Campers, anglers and people with a small balcony want to sit upright at table height, with their arms supported, and then carry the seat away in one hand. We need a folding director's chair: an upright armchair with a cloth seat and back. It travels in a car boot beside other luggage and is opened and closed several times a day by one adult without tools.

It stands in sun, rain and salt air, on grass, sand and hard decks, which it must not scratch. Water must not stay in it. Once open it must stay open when it is moved empty, and there should be nothing to lock or lose. Bare forearms should rest comfortably. People will sit on its front edge, lean back hard and push themselves up by the arms. It mates with no other product.

| Need | Target or limit |
|---|---|
| Yearly volume | 50,000 |
| Works cost | about €25 |
| Mass | 3.0 kg or less |
| Folded, cloth tucked in | within 180 x 560 x 850 mm |
| Open width | 680 mm or less |
| Seat height, unloaded | 380 to 500 mm |
| Clear width between arms | 430 mm or more |
| Arm tops above the seat | 110 to 200 mm |
| Seat load | rated 1,000 N; 1,500 N without lasting set |
| Backward push on the back | 330 N |
| Downward push on each arm | 400 N |
| Hand force to open or fold | 100 N or less |
| Standard | EN 581, outdoor seating |

## Design

**Which way it folds**

The thin folded size and the firm arms pull against each other.

| Layout | Result |
|---|---|
| Four-way bundle, crossed tubes on all sides | Twice the crossed pairs, and no solid arm to take 400 N |
| Fixed width, seat tips up | Needs cross tubes to hold the seat cloth taut, hinged arms and a latch |
| Sides close like scissors | Solid arms; the sitter's weight tightens the seat |

I take the third. Two U-shaped seat frames cross at front and rear. Each seat rail is the middle of one U. Each frame's lower ends pivot on the opposite side frame, an upturned U that forms two legs and an arm. A link ties each leg to the seat frame whose rail lies on its side, so one movement drives everything.

**How steep the X stands**

The crossing lies 300 mm up the seat frame from its lower pivot, and the rail 250 mm beyond. With 500 N on each rail, the cloth pulls inward with 500 x (550/250) x cot(slope).

| Slope | Cloth pull at 1,000 N | Seat height | Rail stress at 1,500 N |
|---|---|---|---|
| 30° | 1.9 kN | 394 mm | 261 MPa |
| 35.5° | 1.54 kN | 438 mm | 215 MPa |
| 45° | 1.1 kN | 508 mm, too high | not needed |

The stress is for a 25 x 2 mm tube, simply supported over 445 mm and loaded along 345 mm of cloth. At 35.5° the moment is 2,430 N / 2 x 136 mm = 166 Nm, over a section modulus of 770 mm³. Aged 6061 yields near 240 MPa, so 30° fails and 35.5° stays.

**Mass against strength**

Side frames, seat frames and posts need 7.1 m of tube. In 25 x 1 mm steel that alone weighs 4.2 kg, and it rusts. Aluminium it is.

A 1.5 mm wall in the seat frames would save 0.28 kg and meet the mass limit, but the rail would reach 166 Nm / 614 mm³ = 270 MPa. I keep 2 mm there; the extra mass is for the buyer to decide. The other tubes are 1.5 mm: 400 N in the middle of an arm gives 44.5 Nm and 72 MPa.

**Staying open without a latch**

The seat cloth stops the X. The links finish 6° past level, inner ends 17 mm below the outer ones. On the way the back posts spread about 10 mm further than where they rest, and the back band acts as the spring. It is sewn 3 mm short, so it still pulls when the chair is open.

The links have 158 mm centres. The link hole on the seat frame is 418 mm from the lower pivot and that on the leg 260 mm, so the link makes up the difference and folds in line with the leg.

**Where the back posts go**

Carrying the rear leg up as the post would leave the arm with an end joint. I keep the U whole and rivet a separate post beside the rear leg. Inboard there is no room: folded, less than 20 mm remains between leg and seat frame. Outboard, the posts add 25 mm a side, which the width limits allow.

A 330 N push puts 165 N on each post. If the band sags 100 mm, it also pulls each post inward with 165 x 288/100 = 475 N. That loads the rear link with about 475 x 542/260 = 1.0 kN. A 20 x 3 mm link buckles at 1.2 kN even if its ends are free to tilt.

**Joints at the cost aim**

Welding would soften the aged tube and add fixtures, so every frame joint is riveted. One outside diameter lets the seat frames and posts take stock plugs. The lower rails' ends are pressed into cups that fit the legs, which saves brackets.

Moving joints have nylon washers and 0.3 mm of play. Their rivets are set to a fixed height, so the tubes aren't crushed.

| Piece | Material | Process and what it asks |
|---|---|---|
| Side and seat frames | 6061-T6 tube | Bend, age, drill in a jig, anodise; holes clear of the bends |
| Lower rail | 6061-T6 tube | Bend soft, press and pierce the ends, age, anodise |
| Back post | 6061-T6 tube | Saw, drill, anodise; hole pitch matches the leg |
| Link | 5052-H32 strip | Pierce and blank in one die, tumble, anodise |
| Seat, band, arm covers | Coated 600D polyester, 0.5 mm | Die-cut and sew; plain blanks |
| Arm foam | Foam | Extrude and cut; one section |
| Foot | TPE | Injection mould; draft, ribs that strip off the core, and a pin for the drain hole |

Bought parts are 26 semi-tubular rivets, two blind rivets, plugs, nylon washers, edge tape and a 24 x 2 mm steel washer for each foot. That washer spreads 500 N over 397 mm², or 1.3 MPa on the sole; the bare tube end would press with 4.5 MPa. Six of the eight plugs get a 4 mm drain hole, drilled in a jig.

**Order of assembly**

1. Bind the seat and feed its sleeves onto the rails while the seat frames are apart.
2. Rivet the crossings and plug the frame ends, with the drain holes on the underside.
3. Slide foam and cover onto each arm while the legs are bare, then rivet on the lower rail and the plugged post, its drilled plug below.
4. Rivet the sides to the seat frames, then fit the links.
5. Half fold the chair, slide the band over the posts and fasten it.
6. Push on the feet.

**Check against the brief**

| Target | Verdict |
|---|---|
| 50,000 a year | Not shown: cycle times have to be worked out |
| Cost €25 | Not costed; served by riveted joints, one tube diameter, stock plugs and no latch |
| Mass 3.0 kg | Missed: 3.24 kg, and moving the rear feet back may add a little. Will the buyer take that, as thinner seat frames would yield? |
| Folded size | Met: frame 155 x 500 x 750 mm, within 180 x 560 x 850; the slack band must be tucked in |
| Open width | Met: 610 of 680 mm |
| Seat height | Met: 438 mm at the cloth, 454 mm over the rails, within 380 to 500 |
| Between arms | Met: 479 mm, over 430 |
| Arms above seat | Met: 134 mm above the cloth, 118 mm above the rails, within 110 to 200 |
| Seat load | To be tested. Rails reach 215 MPa at 1,500 N. With all of it on the front legs, the crossing has 750 N x 244 mm = 183 Nm, which is at yield if the rear legs take no share. That share must be worked out; a small one asks for thicker seat frames |
| Back push | To be tested: about 180 MPa at the post's upper rivet hole, and 1.0 kN on a link that buckles at 1.2 kN. The shorter band will sag less and add to these loads: at 80 mm the link buckles, so it must be thickened to suit |
| Arm push | To be tested; the arm itself reaches 72 MPa |
| Hand force | To be tested; estimate 35 to 50 N to fold, opening not yet worked out. The wide pitch of the post rivets stiffens the posts and adds a little, and the shorter band will add more |
| EN 581 | Missed on backward stability, by the estimate below; finger gaps must be worked out, the rest tested |
| Stays open when moved empty | Missed by the estimate: lifting it by the seat rails with a jerk could fold it, as 32 N need only grow to 35 N. The band must be sewn shorter; tests must show how much, within the 100 N hand force |
| Sun and salt air | Missed: the zinc-plated steel rivets and foot washers and the blind rivets' steel stubs will rust and need a lasting metal or coating; cloth and plastics need light-stable grades |
| Hard decks | Met: TPE soles, bare metal 14 mm up. Sinking in sand and grass is to be tested |
| Nothing to lock or lose | Met: no latch, no loose part |
| Forearms, carrying, daily folding | To be tested: arm pads, one-hand grip, wear of pivots and band |
| No water left inside | Met in the tubes: lower rails, feet and the six lower plugs each have a 4 mm drain hole. A plug's hole sits at its low edge, as one in the middle would hold back water about 7 mm deep in the seat frames. A foot's hole lies below its washer's, and the lean of the legs keeps it 0.4 mm off a hard deck when the chair is empty. The arm foam must be specified closed-cell, or it may soak |

**What I trade away**

- The posts stand over the rear feet. I estimate that the chair tips at 155 N on the band with a 60 kg sitter, a little under the 164 N or so that I expect the stability test to ask. The rear legs must meet the ground further back, for which the folded size has room; how far has to be worked out and tested.
- The post rivets pass through the fibres that the band's inward pull stresses most. I use slim 4 mm rivets there, and run the post down far enough to set the lower one 112 mm above the pivot. The leg reaches about 120 MPa there; with a post 100 mm shorter and the rivet at 212 mm, it would reach 230. The holes still need a fatigue test, above all the post's upper one at about 180 MPa; its notch comes on top, and may ask for a thicker post.
- The chair weighs 32 N, less than the pull that folds it. The user holds it down with a foot on a lower rail.
- Under a full load the seat cloth stretches and the posts close by an estimated 18 mm, which slackens the band.
- The sides are staggered by 26 mm so that the crossed tubes can pass. The seat sleeves therefore run onto the bends at two corners.

To the buyer: the model that follows doesn't have the rear legs' new stance, the shorter band with its thicker links, or the rivets and foot washers that withstand salt air yet. All hold up its release: a sitter could fall backward, and your brief asks that the empty chair stay open and that it stand in salt air.

design.py (build123d, millimetres) builds the pieces and their assembly, and ends with product, the parts list, where each made piece names the folder of its shop programs. Its other words: bodies: what moves as one, the first standing still; joins: how the copies of a body hold; joints: a tree, each at 0 in the pose drawn; stops: copies that meet at the end of a range; loops: pins that close a linkage; order: each copy with the way it comes from, and how far; show: about six seconds of the product at work; set: formed after fitting; along: threaded on before the wire is fixed; slings: cloth or cord fast to two bodies; bends: pressed aside as the other moves; carries: the load of its use; yearly: how many are made in a year; spec: the ratings, loads, sizes and flows of such a product.

FILE: design.py
"""Folding director's chair: two side frames, two crossed seat frames, four links, a cloth seat and back."""
from math import acos, atan2, cos, degrees, hypot, pi, radians, sin

from build123d import *


# Tube
TUBE = 25
WALL = 1.5  # side frames, lower rails and posts
SEAT_WALL = 2  # seat frames, which the pull of the cloth bends most
DEPTH = 445  # between the two legs of a frame
BEND = 56  # centre-line radius of seat frames and lower rails
ARM_BEND = 62

# Side, heights along the leg from the sole
ARM = 553
PIVOT = 120
LINK_PIVOT = 380
POST_BOTTOM, POST_TOP = 212, 735
POST_RIVETS = (232, 480)  # the lower one near the pivot, where the pull of the band bends the leg less
BAND_RIVET = 596
RAIL, RAIL_TOP = 26, 101
RAIL_RIVETS = (73, 91)

# End of the lower rail: pressed shut, into a cup of two walls that lies on the leg
CUP_BOTTOM = 66
CUP_RADIUS = TUBE / 2 + WALL  # to where the walls meet
CUP_ARC = degrees(pi * (TUBE / 2 - WALL) / CUP_RADIUS)  # as the tube's girth gives it
CUP_SLIT = 0.1  # what is left of the bore where the cup begins
UPTURN = 7  # from the leg's axis to that of the end, before it is pressed
ROUND = 45  # the tube stays round for so much of its bend
CUP_FOLDS = (30, 50, 130, 150, 390)  # round the tube, where its two folds begin and end
DRAIN = 4  # hole in the underside, and in each foot and lower plug

# Seat frame, along its leg from the lower pivot
OPEN = 35.5
FOLD = 99.5  # the frames turn so far on each other before the links meet the arms
OVERHANG = 14
TO_CROSSING = 300
TO_LINK = 418
TO_RAIL = 550

# Link. It ends 6 degrees past level, against the spring of back band and posts, which then holds the empty chair open.
LINK, LINK_WIDTH = TO_LINK - (LINK_PIVOT - PIVOT), 20  # at this length it folds in line with the leg
LINK_THICK = 3

# Cloth: coated 600D polyester. Plies that are sewn together are drawn as one, without their stitches
CLOTH = 0.5
CREASE = 2  # radius where a sleeve leaves its seam
LAP = 20  # seam behind each sleeve, with three rows of stitches
SEAT_DEPTH, SEAT_SLOPE = 345, 26
SLEEVE = 15  # inside radius, roomy enough to run onto the bends
BAND_BOTTOM, BAND_TOP, BAND_SLOPE = 586, 738, 18
BAND_PRELOAD = 3  # the band is sewn so much shorter than it sits, and the posts stretch it
POCKET = 13.5  # inside radius
BAND_HOLE = 5.5
PAD, PAD_LENGTH = 38, 310
COVER_SLOPE, COVER_SEAM = 75, 6
FOAM, FOAM_BORE = 38.5, 23  # free sizes: the cover squeezes it, and it grips the arm

# Binding: tape that is folded over each long edge of seat and band, and runs round the tubes and into the seams.
# On the seat it is webbing, which takes over half the pull; on the band it is cut on the bias, and gives with the cloth.
TAPE, TAPE_WIDTH = 0.5, 40
TAPE_PRESSED = 0.3  # between a tube and the taut cloth
BOUND = CLOTH + 2 * TAPE
RIDGE = 10  # along the band's top the tape stands so far above the cloth, and pinches the pockets shut

# Foot, a push fit on 25 mm tube
FOOT, FOOT_HEIGHT, FOOT_EDGE, DRAFT = 28.5, 17, 2.5, 1
SOLE, FOOT_BORE = 2.5, 24.6
RIB, RIBS, RIB_PITCH, LEAD_IN = 0.35, 3, 2.5, 0.5
FOOT_WASHER = (8.4, 24, 2)  # ISO 7093 M8, which keeps the tube's edge off the sole
LEG_END = SOLE + FOOT_WASHER[2]

# Plug for 25 mm tube, short enough to clear the nearest rivet. Its ribs are about 1 mm larger than the bore, and are drawn bent back to it
PLUG_HEAD, PLUG_EDGE = 2.5, 1
PLUG, PLUG_DEEP, PLUG_SKIN, PLUG_RIB = 19, 10, 1.5, 0.9
DRAIN_CUT = 0.25  # a plug's drain hole reaches so far past the bore, so that its ribs hold no water back

# Semi-tubular rivets with an oval head, in the long lengths made for tube furniture, drawn as set
RIVET, RIVET_HOLE = 5, 5.2
CROSS_RIVET, CROSS_HOLE = 6, 6.2
POST_RIVET, POST_HOLE = 4, 4.2  # slim, as its hole passes through the fibres that the pull of the band stresses most
RIVET_HEAD = {POST_RIVET: 8, RIVET: 9, CROSS_RIVET: 11}
CROWN, BORE, BORE_DEEP, CLINCH, ROLL, TAIL = 0.3, 0.7, 0.8, 0.6, 1.5, 0.2  # in shank diameters
PLAY = 0.3  # left in a pivot by the setting tool

# Nylon washers for M5, M6 and M4: hole, outside, thickness
WASHER = 1
PIVOT_WASHER, CROSS_WASHER, BAND_WASHER = (5.3, 10, WASHER), (6.4, 12, WASHER), (4.3, 9, 0.8)

# Blind rivet 4 x 8, dome head, drawn as set, and in one with the stub of its steel mandrel
BLIND, BLIND_LENGTH, BLIND_HOLE, MANDREL = 4, 8, 4.1, 2.45
BLIND_HEAD, BLIND_RIM, BLIND_CROWN, BLIND_BULB = 8.4, 0.6, 1.7, 5.8

# Grips of the rivets
PIVOT_GRIP = 2 * TUBE + WASHER + PLAY
LINK_GRIP = TUBE + WASHER + LINK_THICK + PLAY
POST_GRIP = 2 * TUBE
RAIL_GRIP = TUBE + 2 * WALL
BAND_PLIES = TAPE_PRESSED + CLOTH + TAPE
BAND_GRIP = WALL + BAND_PLIES + BAND_WASHER[2]

# The open pose. Each side lies in line with the seat frame that its links lead to, so the sides are staggered.
STAGGER = (TUBE + WASHER) / 2
HALF = TO_CROSSING * cos(radians(OPEN))
REACH_X, REACH_Z = (2 * TO_CROSSING - TO_LINK) * cos(radians(OPEN)), TO_LINK * sin(radians(OPEN))
REACH, SPAN = hypot(REACH_X, REACH_Z), LINK_PIVOT - PIVOT
LEAN = degrees(acos((REACH**2 + SPAN**2 - LINK**2) / (2 * REACH * SPAN)) - atan2(REACH_X, REACH_Z))
PIVOT_Z = PIVOT * cos(radians(LEAN)) + (FOOT / 2 - FOOT_EDGE) * sin(radians(LEAN))
TO_SLEEVE = TO_RAIL + TUBE / 2 + TAPE_PRESSED - SLEEVE  # a taut sleeve bears on the outside of its rail
SEAT_HALF = (TO_SLEEVE - TO_CROSSING) * cos(radians(OPEN))
SEAT_Z = PIVOT_Z + TO_SLEEVE * sin(radians(OPEN))
BAND_HEIGHT, BAND_MIDDLE = BAND_TOP - BAND_BOTTOM, (BAND_TOP + BAND_BOTTOM) / 2
POST_X = HALF + (BAND_MIDDLE - PIVOT) * sin(radians(LEAN)) + TUBE * cos(radians(LEAN))
BAND_Z = PIVOT_Z + (BAND_MIDDLE - PIVOT) * cos(radians(LEAN)) - TUBE * sin(radians(LEAN))
BAND_HALF, BAND_SKEW = hypot(POST_X, STAGGER), degrees(atan2(STAGGER, POST_X))
PLY = CLOTH / 2  # from a seam's middle to the middle of a ply

LEFT, RIGHT = FRONT, REAR = BOTH = (-1, 1)
CORNERS = [(s, e) for s in BOTH for e in BOTH]


def bent_u(depth, ends, middle, radius, wall):
    """A U of tube in the YZ plane, with its ends and its middle at these heights."""
    with BuildPart() as tube:
        with BuildLine(Plane.YZ):
            FilletPolyline((-depth / 2, ends), (-depth / 2, middle), (depth / 2, middle), (depth / 2, ends), radius=radius)
        with BuildSketch(Plane(origin=(0, -depth / 2, ends))):
            Circle(TUBE / 2)
            Circle(TUBE / 2 - wall, mode=Mode.SUBTRACT)
        sweep()
    return tube.part


def make_side_frame():
    with BuildPart() as frame:
        add(bent_u(DEPTH, LEG_END, ARM, ARM_BEND, WALL))
        with BuildSketch(Plane.XZ):
            with Locations([(0, z) for z in (*RAIL_RIVETS, PIVOT, LINK_PIVOT)]):
                Circle(RIVET_HOLE / 2)
        extrude(amount=DEPTH, both=True, mode=Mode.SUBTRACT)
        with BuildSketch(Plane.YZ):
            with Locations([(DEPTH / 2, z) for z in POST_RIVETS]):
                Circle(POST_HOLE / 2)
        extrude(amount=TUBE, both=True, mode=Mode.SUBTRACT)
    return frame.part


def make_seat_frame():
    with BuildPart() as frame:
        add(bent_u(DEPTH, -OVERHANG, TO_RAIL, BEND, SEAT_WALL))
        with BuildSketch(Plane.XZ):
            with Locations((0, 0), (0, TO_LINK)):
                Circle(RIVET_HOLE / 2)
            with Locations((0, TO_CROSSING)):
                Circle(CROSS_HOLE / 2)
        extrude(amount=DEPTH, both=True, mode=Mode.SUBTRACT)
    return frame.part


def rail_half(radius, thick, top):
    """The outside or the bore of half a lower rail: a round run into the bend, which then closes to the cup."""
    with BuildLine(Plane.YZ) as path:
        straight = Line((0, RAIL), (DEPTH / 2 - UPTURN - BEND, RAIL))
        JernArc(straight @ 1, straight % 1, BEND, ROUND)
    last_round = Plane(path.line @ 1, x_dir=(1, 0, 0), z_dir=path.line % 1)
    ring = Wire([Edge.make_circle(radius, last_round, start, end) for start, end in zip(CUP_FOLDS, CUP_FOLDS[1:])])
    with BuildSketch(Plane((0, DEPTH / 2, CUP_BOTTOM))) as cup:
        SlotArc(Edge.make_circle(CUP_RADIUS, start_angle=-90 - CUP_ARC / 2, end_angle=-90 + CUP_ARC / 2), thick)
    with BuildPart() as half:
        sweep(Face(ring), path.wire())
        loft([Face(ring), cup.sketch])
        if top > CUP_BOTTOM:
            extrude(cup.sketch, top - CUP_BOTTOM, dir=(0, 0, 1))
    return half.part


def make_lower_rail():
    with BuildPart() as rail:
        add(rail_half(TUBE / 2, 2 * WALL, RAIL_TOP))
        add(rail_half(TUBE / 2 - WALL, CUP_SLIT, CUP_BOTTOM), mode=Mode.SUBTRACT)
        with BuildSketch(Plane.XZ):
            with Locations([(0, z) for z in RAIL_RIVETS]):
                Circle(RIVET_HOLE / 2)
        extrude(amount=-DEPTH, mode=Mode.SUBTRACT)
        mirror(about=Plane.XZ)
        with BuildSketch():
            Circle(DRAIN / 2)
        extrude(amount=RAIL, mode=Mode.SUBTRACT)
    return rail.part


def make_back_post():
    with BuildPart() as post:
        with BuildSketch(Plane.XY.offset(POST_BOTTOM)):
            Circle(TUBE / 2)
            Circle(TUBE / 2 - WALL, mode=Mode.SUBTRACT)
        extrude(amount=POST_TOP - POST_BOTTOM)
        with BuildSketch(Plane.YZ):
            with Locations([(0, z) for z in POST_RIVETS]):
                Circle(POST_HOLE / 2)
        extrude(amount=TUBE, both=True, mode=Mode.SUBTRACT)
        with BuildSketch(Plane.YZ):
            with Locations((0, BAND_RIVET)):
                Circle(BLIND_HOLE / 2)
        extrude(amount=TUBE, mode=Mode.SUBTRACT)
    return post.part


def make_link():
    with BuildPart() as link:
        with BuildSketch():
            SlotCenterToCenter(LINK, LINK_WIDTH)
            with GridLocations(LINK, 0, 2, 1):
                Circle(RIVET_HOLE / 2, mode=Mode.SUBTRACT)
        extrude(amount=LINK_THICK)
    return link.part


def loop(radius, slope):
    """A drop-shaped loop of cloth: how far its seam lies from its centre, and the length of its two flanks."""
    a, r = radians(slope), radius + CLOTH / 2
    setback = (r + CREASE - (PLY + CREASE) * cos(a)) / sin(a)
    return setback, setback * cos(a) - (PLY + CREASE) * sin(a)


def loop_section(radius, slope, seam, lead=0, thick=CLOTH):
    """The loop round the origin: its two plies meet in a seam toward -x, and the upper one leads on."""
    setback, flank = loop(radius, slope)
    with BuildSketch() as section:
        with BuildLine():
            edge = Line((-setback - seam, PLY), (-setback, PLY))
            edge = JernArc(edge @ 1, edge % 1, CREASE, slope)
            edge = PolarLine(edge @ 1, flank, slope)
            JernArc(edge @ 1, edge % 1, radius + CLOTH / 2, -90 - slope)
        trace(line_width=thick)
        split(bisect_by=Plane.ZX)
        mirror(about=Plane.ZX)
        if lead:
            with Locations((-setback - seam, PLY)):
                Rectangle(lead - seam, thick, align=(Align.MAX, Align.CENTER))
    return section.sketch


SEAT_PANEL = SEAT_HALF - loop(SLEEVE, SEAT_SLOPE)[0]  # half the width between the sleeves


def seat_strip(thick, front, rear):
    """A strip across the seat and round both rails."""
    with BuildPart() as strip:
        with BuildSketch(Plane.XZ.offset(-rear)):
            with Locations((SEAT_HALF, 0)):
                add(loop_section(SLEEVE, SEAT_SLOPE, LAP, SEAT_PANEL, thick))
            mirror(about=Plane.YZ)
        extrude(amount=rear - front)
    return strip.part


def make_seat():
    return seat_strip(CLOTH, -SEAT_DEPTH / 2, SEAT_DEPTH / 2)


def make_seat_binding():
    fold = SEAT_DEPTH / 2 + TAPE
    with BuildPart() as binding:
        add(seat_strip(BOUND, fold - TAPE_WIDTH / 2, fold))
        add(make_seat(), mode=Mode.SUBTRACT)
    return binding.part


BAND_SETBACK = loop(POCKET, BAND_SLOPE)[0]
POCKET_AT = Pos(BAND_HALF, 0, 0) * Rot(0, LEAN, 0) * Pos(TUBE / 2 + TAPE_PRESSED - POCKET, 0, 0)  # in the band, leaning with its post


def band_corner(z):
    """Where the panel meets the seam of its pocket."""
    return (POCKET_AT * Pos(-BAND_SETBACK - LAP, 0, z)).position


def band_strip(thick, bottom, top):
    """A strip along half the band and round its post. Its face looks toward +y; the seam lies behind."""
    low, high = band_corner(bottom), band_corner(top)
    with BuildPart() as strip:
        with BuildSketch(Plane.XZ.offset(-PLY)):
            Polygon((0, low.Z), (low.X, low.Z), (high.X, high.Z), (0, high.Z), align=None)
        extrude(amount=thick / 2, both=True)
        with BuildSketch(POCKET_AT * Pos(0, 0, bottom)):
            add(loop_section(POCKET, BAND_SLOPE, LAP, thick=thick))
        extrude(amount=top - bottom)
        with BuildSketch(POCKET_AT * Pos(0, 0, BAND_RIVET - BAND_MIDDLE) * Location(Plane.YZ)):
            Circle(BAND_HOLE / 2)
        extrude(amount=TUBE, mode=Mode.SUBTRACT)
    return strip.part


def make_back_band():
    with BuildPart() as band:
        add(band_strip(CLOTH, -BAND_HEIGHT / 2, BAND_HEIGHT / 2))
        mirror(about=Plane.YZ)
    return band.part


def make_bottom_binding():
    fold = -BAND_HEIGHT / 2 - TAPE
    with BuildPart() as binding:
        add(band_strip(BOUND, fold, fold + TAPE_WIDTH / 2))
        mirror(about=Plane.YZ)
        add(make_back_band(), mode=Mode.SUBTRACT)
    return binding.part


def make_top_binding():
    """Over each post it closes to a ridge, which ends in an ear."""
    fold, rim = BAND_HEIGHT / 2 + RIDGE, POCKET_AT * Pos(0, 0, BAND_HEIGHT / 2)
    eaves = POCKET + BOUND
    gable = [(-eaves, TAPE), (-BOUND, RIDGE), (BOUND, RIDGE), (eaves, TAPE)]
    with BuildPart() as roof:
        with BuildSketch(rim):
            add(Face(loop_section(POCKET, BAND_SLOPE, LAP, thick=BOUND).face().inner_wires()[0]))
        extrude(amount=RIDGE)
        with BuildSketch(rim * Location(Plane.YZ)):
            Polygon([(y, z - TAPE) for y, z in gable], align=None)
        extrude(amount=BAND_SETBACK, both=True, mode=Mode.SUBTRACT)
    with BuildPart() as binding:
        add([band_strip(BOUND, fold - TAPE_WIDTH / 2, fold), roof.part])
        with BuildSketch(rim * Location(Plane.YZ)):
            Polygon(*gable, (eaves, 2 * RIDGE), (-eaves, 2 * RIDGE), align=None)
        extrude(amount=BAND_SETBACK, both=True, mode=Mode.SUBTRACT)
        mirror(about=Plane.YZ)
        add(make_back_band(), mode=Mode.SUBTRACT)
    return binding.part


def make_arm_cover():
    with BuildPart() as cover:
        with BuildSketch():
            add(loop_section(PAD / 2, COVER_SLOPE, COVER_SEAM))
        extrude(amount=PAD_LENGTH / 2, both=True)
    return cover.part


def make_arm_foam():
    with BuildPart() as foam:
        with BuildSketch():
            Circle(FOAM / 2)
            Circle(FOAM_BORE / 2, mode=Mode.SUBTRACT)
        extrude(amount=PAD_LENGTH / 2, both=True)
    return foam.part


def make_foot():
    with BuildPart() as foot:
        with BuildSketch(Plane.XY.offset(FOOT_HEIGHT)):
            Circle(FOOT / 2)
        extrude(amount=-FOOT_HEIGHT, taper=DRAFT)
        fillet(foot.edges().sort_by(Axis.Z)[0], FOOT_EDGE)
        with Locations((0, 0, FOOT_HEIGHT)):
            Hole(FOOT_BORE / 2, FOOT_HEIGHT - SOLE)
            Hole(DRAIN / 2)
        chamfer(foot.edges().group_by(Axis.Z)[-1].sort_by(SortBy.RADIUS)[0], LEAD_IN)
        with BuildSketch(Plane.XZ):
            with Locations((FOOT_BORE / 2, (LEG_END + FOOT_HEIGHT) / 2)), GridLocations(0, RIB_PITCH, 1, RIBS):
                Ellipse(RIB, RIB_PITCH / 3)
        revolve(axis=Axis.Z)
    return foot.part


def make_plug(wall, drained=True):
    with BuildPart() as plug:
        with BuildSketch():
            Circle(TUBE / 2)
        extrude(amount=PLUG_HEAD)
        fillet(plug.edges().sort_by(Axis.Z)[-1], PLUG_EDGE)
        with Locations([(0, 0, -k * RIB_PITCH) for k in range(1, RIBS + 1)]):
            Cylinder(TUBE / 2 - wall, PLUG_RIB)
        with BuildSketch():
            Circle(PLUG / 2)
        extrude(amount=-PLUG_DEEP)
        with Locations((0, 0, -PLUG_DEEP)):
            Cylinder(PLUG / 2 - PLUG_SKIN, 2 * PLUG_DEEP, mode=Mode.SUBTRACT)
        if drained:
            with Locations((TUBE / 2 - wall + DRAIN_CUT - DRAIN / 2, 0, 0)):
                Cylinder(DRAIN / 2, 4 * PLUG_DEEP, mode=Mode.SUBTRACT)
    return plug.part


def make_rivet(grip, d=RIVET):
    head, crown, bore, roll, tail = RIVET_HEAD[d] / 2, CROWN * d, BORE * d / 2, ROLL * d / 2, TAIL * d
    with BuildPart() as rivet:
        with BuildSketch(Plane.XZ):
            with BuildLine():
                Polyline((0, crown), (0, (BORE_DEEP - CLINCH) * d - grip), (bore, -grip), (bore, -grip - tail / 4))
                ThreePointArc((bore, -grip - tail / 4), ((bore + roll) / 2, -grip - tail), (roll, -grip - tail / 4))
                Polyline((roll, -grip - tail / 4), (roll, -grip), (d / 2, -grip), (d / 2, 0), (head, 0), (head, crown / 4))
                TangentArc((0, crown), (head, crown / 4), tangent=(1, 0))
            make_face()
        revolve(axis=Axis.Z)
    return rivet.part


def make_blind_rivet():
    bore, back = MANDREL / 2, -BAND_GRIP
    with BuildPart() as rivet:
        with BuildSketch(Plane.XZ):
            with BuildLine():
                Polyline((BLIND_HEAD / 2, BLIND_RIM), (BLIND_HEAD / 2, 0), (BLIND / 2, 0), (BLIND / 2, back), (BLIND_BULB / 2, back - 0.4 * BLIND),
                         (BLIND / 2, -BLIND_LENGTH), (0, -BLIND_LENGTH), (0, 0), (bore, 0), (bore, BLIND_CROWN))
                TangentArc((bore, BLIND_CROWN), (BLIND_HEAD / 2, BLIND_RIM), tangent=(1, 0))
            make_face()
        revolve(axis=Axis.Z)
    return rivet.part


def make_washer(hole, outside, thick):
    with BuildPart() as washer:
        with BuildSketch():
            Circle(outside / 2)
            Circle(hole / 2, mode=Mode.SUBTRACT)
        extrude(amount=thick)
    return washer.part


def side(s):
    return Pos(s * HALF, -s * STAGGER, PIVOT_Z) * Rot(0, s * LEAN, 0) * Pos(0, 0, -PIVOT)


def cross(s):
    """The seat frame whose rail lies on side s; it pivots on the other side."""
    return Pos(-s * HALF, -s * STAGGER, PIVOT_Z) * Rot(0, s * (90 - OPEN), 0)


def post(s):
    return side(s) * Pos(s * TUBE, DEPTH / 2, 0) * Rot(0, 0, 90 - s * 90)


def pad(s):
    return side(s) * Location(Plane((0, 0, ARM), x_dir=(0, 0, 1), z_dir=(0, 1, 0)))


def on_leg(frame, e, z, out=0):
    """On a hole in a frame's front or rear leg, so far out from the leg's axis, and pointing outward."""
    return frame * Pos(0, e * (DEPTH / 2 + out), z) * Rot(-e * 90, 0, 0)


def link_ends(s, e, out=0):
    return on_leg(side(s), e, LINK_PIVOT, out), on_leg(cross(s), e, TO_LINK, out)


def link_place(s, e):
    a, b = [end.position for end in link_ends(s, e, -TUBE / 2 - WASHER)]
    return Location(Plane((a + b) / 2, x_dir=b - a, z_dir=(0, -e, 0)))


def pivots(out):
    """The four lower pivots, so far out from the gap between their tubes."""
    return [on_leg(side(s), e, PIVOT, out + e * s * STAGGER) for s, e in CORNERS]


def crossings(out):
    """The front and the rear crossing, likewise."""
    return [on_leg(cross(RIGHT), e, TO_CROSSING, out + e * STAGGER) for e in BOTH]


def on_band(s, out):
    """On the band's rivet, so far out from the inside of the post."""
    return post(s) * Pos(TUBE / 2 - WALL + out, 0, BAND_RIVET) * OUTWARD


FLIP, OUTWARD = Rot(180, 0, 0), Rot(0, 90, 0)
BAND_AT = Pos(0, DEPTH / 2, BAND_Z) * Rot(0, 0, 180 - BAND_SKEW)

if __name__ == "__main__":
    side_frame, seat_frame, lower_rail, back_post, link = make_side_frame(), make_seat_frame(), make_lower_rail(), make_back_post(), make_link()
    seat_binding, arm_cover, arm_foam, foot = make_seat_binding(), make_arm_cover(), make_arm_foam(), make_foot()
    plug, lower_post_plug, post_plug = make_plug(SEAT_WALL), make_plug(WALL), make_plug(WALL, drained=False)
    pivot_rivet, link_rivet, rail_rivet = [make_rivet(grip) for grip in (PIVOT_GRIP, LINK_GRIP, RAIL_GRIP)]
    cross_rivet, post_rivet, band_rivet = make_rivet(PIVOT_GRIP, CROSS_RIVET), make_rivet(POST_GRIP, POST_RIVET), make_blind_rivet()
    washer, cross_washer, band_washer, foot_washer = [make_washer(*sizes) for sizes in (PIVOT_WASHER, CROSS_WASHER, BAND_WASHER, FOOT_WASHER)]
    assembly = Compound(children=[
        *[side(s) * side_frame for s in BOTH],  # Side frame
        *[cross(s) * seat_frame for s in BOTH],  # Seat frame
        *[side(s) * lower_rail for s in BOTH],  # Lower rail
        *[post(s) * back_post for s in BOTH],  # Back post
        *[link_place(s, e) * link for s, e in CORNERS],  # Link
        Pos(0, 0, SEAT_Z) * make_seat(),  # Seat-1
        *[Pos(0, 0, SEAT_Z) * Rot(0, 0, 90 - e * 90) * seat_binding for e in BOTH],  # Seat binding
        BAND_AT * make_back_band(),  # Back band-1
        BAND_AT * make_bottom_binding(),  # Bottom binding-1
        BAND_AT * make_top_binding(),  # Top binding-1
        *[pad(s) * arm_cover for s in BOTH],  # Arm cover
        *[pad(s) * arm_foam for s in BOTH],  # Arm foam
        *[side(s) * Pos(0, e * DEPTH / 2, 0) * foot for s, e in CORNERS],  # Foot
        *[side(s) * Pos(0, e * DEPTH / 2, SOLE) * foot_washer for s, e in CORNERS],  # Foot washer
        *[cross(s) * Pos(0, e * DEPTH / 2, -OVERHANG) * FLIP * Rot(0, 0, 90 - s * 90) * plug for s, e in CORNERS],  # Plug
        *[post(s) * Pos(0, 0, POST_BOTTOM) * FLIP * lower_post_plug for s in BOTH],  # Lower post plug
        *[post(s) * Pos(0, 0, POST_TOP) * post_plug for s in BOTH],  # Post plug
        *[place * cross_rivet for place in crossings(TUBE + WASHER / 2)],  # Crossing rivet
        *[place * pivot_rivet for place in pivots(TUBE + WASHER / 2)],  # Pivot rivet
        *[end * link_rivet for s, e in CORNERS for end in link_ends(s, e, TUBE / 2)],  # Link rivet
        *[post(s) * Pos(TUBE / 2, 0, z) * OUTWARD * post_rivet for s in BOTH for z in POST_RIVETS],  # Post rivet
        *[on_leg(side(s), e, z, TUBE / 2) * rail_rivet for s, e in CORNERS for z in RAIL_RIVETS],  # Rail rivet
        *[on_band(s, BAND_GRIP) * band_rivet for s in BOTH],  # Band rivet
        *[place * cross_washer for place in crossings(-WASHER / 2)],  # Crossing washer
        *[place * washer for place in pivots(-WASHER / 2)],  # Pivot washer
        *[end * washer for s, e in CORNERS for end in link_ends(s, e, -TUBE / 2 - WASHER)],  # Link washer
        *[on_band(s, WALL + BAND_PLIES) * band_washer for s in BOTH],  # Band washer
    ])


def copies(name, *numbers):
    return [f"{name}-{n}" for n in numbers]


def rivet_entry(grip, d=RIVET):
    return {"bought": f"semi-tubular rivet {d} x {grip + CLINCH * d:.0f}, oval head, steel, grips {grip:.1f}",
            "material": "zinc steel", "finish": "zinc steel", "grams": round(0.0062 * d**2 * (grip + d), 1), "set": True}

def washer_entry(sizes, grams, series=""):
    hole, outside, thick = sizes
    return {"bought": f"plastic washer M{hole:.0f}, {hole} x {outside} x {thick}, {series}nylon", "material": "pa66", "finish": "white nylon", "grams": grams}


def tape_entry(kind, edge, grams):
    return {"bought": f"polyester {kind} {TAPE_WIDTH} x {TAPE}, from the roll, for the {edge}", **NAVY, "grams": grams}


def plug_entry(wall, drained=True):
    hole = f", drilled {DRAIN} mm at its edge" if drained else ""
    return {"bought": f"tube end plug, ribbed, short, for tube dia. {TUBE} x {wall}{hole}", "material": "polyethylene", "finish": "black plastic", "grams": 2}


def side_copies(n):
    """All that is fixed to side 1 (left) or 2 (right)."""
    two, four = (2 * n - 1, 2 * n), range(4 * n - 3, 4 * n + 1)
    return ([f"{name}-{n}" for name in ("Side frame", "Lower rail", "Back post", "Arm cover", "Arm foam", "Lower post plug", "Post plug", "Band rivet", "Band washer")]
            + copies("Foot", *two) + copies("Foot washer", *two) + copies("Post rivet", *two) + copies("Rail rivet", *four)
            + copies("Pivot rivet", *two) + copies("Pivot washer", *two) + copies("Link rivet", *four[::2]) + copies("Link washer", *four[::2]))


def frame_copies(n):
    """All that is fixed to seat frame 1 (rail on the left) or 2."""
    return [f"Seat frame-{n}"] + copies("Plug", 2 * n - 1, 2 * n) + copies("Link rivet", 4 * n - 2, 4 * n) + copies("Link washer", 4 * n - 2, 4 * n)


def hinge(name, on, moves, place, **more):
    return {"name": name, "type": "hinge", "on": on, "moves": moves, "at": place.position, "axis": [0, 1, 0], **more}


def put(names, direction, travel=60):
    return {"put": names, "from": direction, "travel": travel}


def way(place):
    return place.z_axis.direction


def side_steps(n, s):
    up, out = way(side(s)), side(s).x_axis.direction * s
    return [{"put": [f"Side frame-{n}"]},
            {"put": [f"Arm foam-{n}"], "along": f"Side frame-{n}"},
            {"put": [f"Arm cover-{n}"], "along": f"Arm foam-{n}"},
            put([f"Lower rail-{n}"], -up, 120),
            put(copies("Rail rivet", 4 * n - 3, 4 * n - 2), [0, FRONT, 0]),
            put(copies("Rail rivet", 4 * n - 1, 4 * n), [0, REAR, 0]),
            put([f"Back post-{n}"], out),
            put([f"Lower post plug-{n}"], -up, 20),
            put([f"Post plug-{n}"], up, 20),
            put(copies("Post rivet", 2 * n - 1, 2 * n), out)]


SIDES = {LEFT: "left", RIGHT: "right"}
ENDS = {FRONT: "front", REAR: "rear"}
LINKS = [f"{SIDES[s]} {ENDS[e]} link" for s, e in CORNERS]
SEAT_CLOTH, BAND_CLOTH = ["Seat-1", "Seat binding-1", "Seat binding-2"], ["Back band-1", "Bottom binding-1", "Top binding-1"]
BRIGHT = {"material": "aluminium 6061-T6", "finish": "polished aluminium"}
NAVY = {"material": "fabric", "finish": "#141f5c fabric"}

product = {
    "name": "Folding aluminium director's chair",
    "yearly": 50000,
    "pieces": {
        "Side frame": {"folder": "side_frame", **BRIGHT},
        "Seat frame": {"folder": "seat_frame", **BRIGHT},
        "Lower rail": {"folder": "lower_rail", **BRIGHT},
        "Back post": {"folder": "back_post", **BRIGHT},
        "Link": {"folder": "link", "material": "aluminium 5052-H32", "finish": "aluminium"},
        "Seat": {"folder": "seat", **NAVY},
        "Back band": {"folder": "back_band", **NAVY},
        "Arm cover": {"folder": "arm_cover", **NAVY},
        "Arm foam": {"folder": "arm_foam", "material": "foam", "finish": "black foam"},
        "Foot": {"folder": "foot", "material": "TPE", "finish": "black plastic"},
        "Seat binding": tape_entry("webbing", "seat", 9),
        "Bottom binding": tape_entry("bias binding", "band's bottom", 8),
        "Top binding": tape_entry("bias binding", "band's top", 8),
        "Plug": plug_entry(SEAT_WALL),
        "Lower post plug": plug_entry(WALL),
        "Post plug": plug_entry(WALL, drained=False),
        "Foot washer": {"bought": "large or penny washer ISO7093 M8, 24 x 2, zinc steel", "material": "mild steel", "finish": "zinc steel", "grams": 6.2},
        "Crossing rivet": rivet_entry(PIVOT_GRIP, CROSS_RIVET),
        "Pivot rivet": rivet_entry(PIVOT_GRIP),
        "Link rivet": rivet_entry(LINK_GRIP),
        "Post rivet": rivet_entry(POST_GRIP, POST_RIVET),
        "Rail rivet": rivet_entry(RAIL_GRIP),
        "Band rivet": {"bought": "blind rivet 4 x 8, dome, aluminium, grip 3 to 5", "material": "aluminium AlMg3.5", "finish": "aluminium", "grams": 0.6, "set": True},
        "Crossing washer": washer_entry(CROSS_WASHER, 0.09, "thin, "),
        "Pivot washer": washer_entry(PIVOT_WASHER, 0.06),
        "Link washer": washer_entry(PIVOT_WASHER, 0.06),
        "Band washer": washer_entry(BAND_WASHER, 0.05),
    },
    "bodies": {
        "left side": side_copies(1),
        "right side": side_copies(2),
        "left seat frame": frame_copies(1),
        # The band hangs from both posts (see slings) and belongs to neither side, so it is counted with the body between them.
        "right seat frame": frame_copies(2) + copies("Crossing rivet", 1, 2) + copies("Crossing washer", 1, 2) + BAND_CLOTH,
        **{name: [f"Link-{n}"] for n, name in enumerate(LINKS, 1)},
    },
    "joins": [
        *[[f"Foot-{n}", f"Side frame-{(n + 1) // 2}", "press"] for n in range(1, 5)],
        *[[f"Plug-{n}", f"Seat frame-{(n + 1) // 2}", "press"] for n in range(1, 5)],
        *[[f"{name}-{n}", f"Back post-{n}", "press"] for name in ("Lower post plug", "Post plug") for n in (1, 2)],
        *[[f"Arm foam-{n}", f"Side frame-{n}", "press"] for n in (1, 2)],
        *[[f"Arm cover-{n}", f"Arm foam-{n}", "press"] for n in (1, 2)],  # a sewn sleeve, drawn on tight over the squeezed foam
        *[[name, "Seat-1", "sew"] for name in SEAT_CLOTH[1:]],
        *[[name, "Back band-1", "sew"] for name in BAND_CLOTH[1:]],
    ],
    "joints": [  # the first three each turn on two rivets, front and rear
        hinge("left pivot", "left side", "right seat frame", Pos(-HALF, 0, PIVOT_Z)),
        hinge("fold", "right seat frame", "left seat frame", Pos(0, 0, PIVOT_Z + TO_CROSSING * sin(radians(OPEN))), range=[0, FOLD], lifted=True),  # once past centre, the chair is lifted by its seat rails
        hinge("right pivot", "left seat frame", "right side", Pos(HALF, 0, PIVOT_Z)),
        *[hinge(name, f"{SIDES[s]} side", name, link_ends(s, e)[0]) for name, (s, e) in zip(LINKS, CORNERS)],
    ],
    "loops": [{"between": [name, f"{SIDES[s]} seat frame"], "at": link_ends(s, e)[1].position, "axis": [0, 1, 0]} for name, (s, e) in zip(LINKS, CORNERS)],
    "stops": [{"joint": "fold", "at": FOLD, "between": ["Link-1", "Side frame-1"]}],
    "slings": [
        *[[name, "left seat frame", "right seat frame"] for name in SEAT_CLOTH],  # the taut seat is the stop when open
        *[[name, "left side", "right side"] for name in BAND_CLOTH],
    ],
    "bends": [[name, f"Seat frame-{n}"] for name in BAND_CLOTH[:2] for n in (1, 2)],  # the rising rails push the slack band back
    "order": [
        {"put": ["Seat frame-2"]},
        {"group": "seat", "steps": [{"put": ["Seat-1"]}, *[put([name], [0, e, 0], TAPE_WIDTH) for name, e in zip(SEAT_CLOTH[1:], BOTH)]]},
        {"put": ["@seat"], "along": "Seat frame-2"},
        {"put": ["Seat frame-1"], "along": "Seat-1"},
        put(copies("Crossing washer", 1, 2), [0, 0, -1]),
        put(["Crossing rivet-1"], [0, FRONT, 0]),
        put(["Crossing rivet-2"], [0, REAR, 0]),
        *[put(copies("Plug", 2 * n - 1, 2 * n), -way(cross(s)), 20) for n, s in enumerate(BOTH, 1)],
        *[step for n, s in enumerate(BOTH, 1) for step in ({"group": f"{SIDES[s]} side", "steps": side_steps(n, s)}, put([f"@{SIDES[s]} side"], [s, 0, 0], 150))],
        put(copies("Pivot washer", 1, 2, 3, 4), [0, 0, 1]),
        put(copies("Pivot rivet", 1, 3), [0, FRONT, 0]),
        put(copies("Pivot rivet", 2, 4), [0, REAR, 0]),
        *[step for e, k in ((FRONT, 1), (REAR, 2)) for step in (
            put(copies("Link washer", 2 * k - 1, 2 * k, 2 * k + 3, 2 * k + 4), [0, -e, 0], 10),
            put(copies("Link", k, k + 2), [0, -e, 0], 10),
            put(copies("Link rivet", 2 * k - 1, 2 * k, 2 * k + 3, 2 * k + 4), [0, e, 0]))],
        {"group": "band", "steps": [{"put": ["Back band-1"]}, *[put([name], [0, 0, e], TAPE_WIDTH) for name, e in zip(BAND_CLOTH[1:], BOTH)]]},
        put(["@band"], [0, 0, 1], 180),  # slid on slack, with the chair half folded
        *[put([f"{name}-{n}"], way(on_band(s, 0)), 20) for n, s in enumerate(BOTH, 1) for name in ("Band washer", "Band rivet")],
        *[step for n, (s, e) in enumerate(CORNERS, 1) for step in (
            {"group": f"foot {n}", "steps": [{"put": [f"Foot-{n}"]}, put([f"Foot washer-{n}"], way(side(s)), 20)]},
            put([f"@foot {n}"], -way(side(s)), 20))],
    ],
    "show": [{"move": {"fold": FOLD}, "seconds": 3}, {"move": {"fold": 0}, "seconds": 3}],
    "carries": [{"on": ["Seat-1"], "newtons": 1000}],
    "spec": {"size": [610, 500, 750], "grams": 3240,
             "loads": [{"on": "Back band-1", "newtons": 330, "way": [0, 1, 0]}, {"on": "Arm cover-1", "newtons": 400, "way": [0, 0, -1]}]},
}
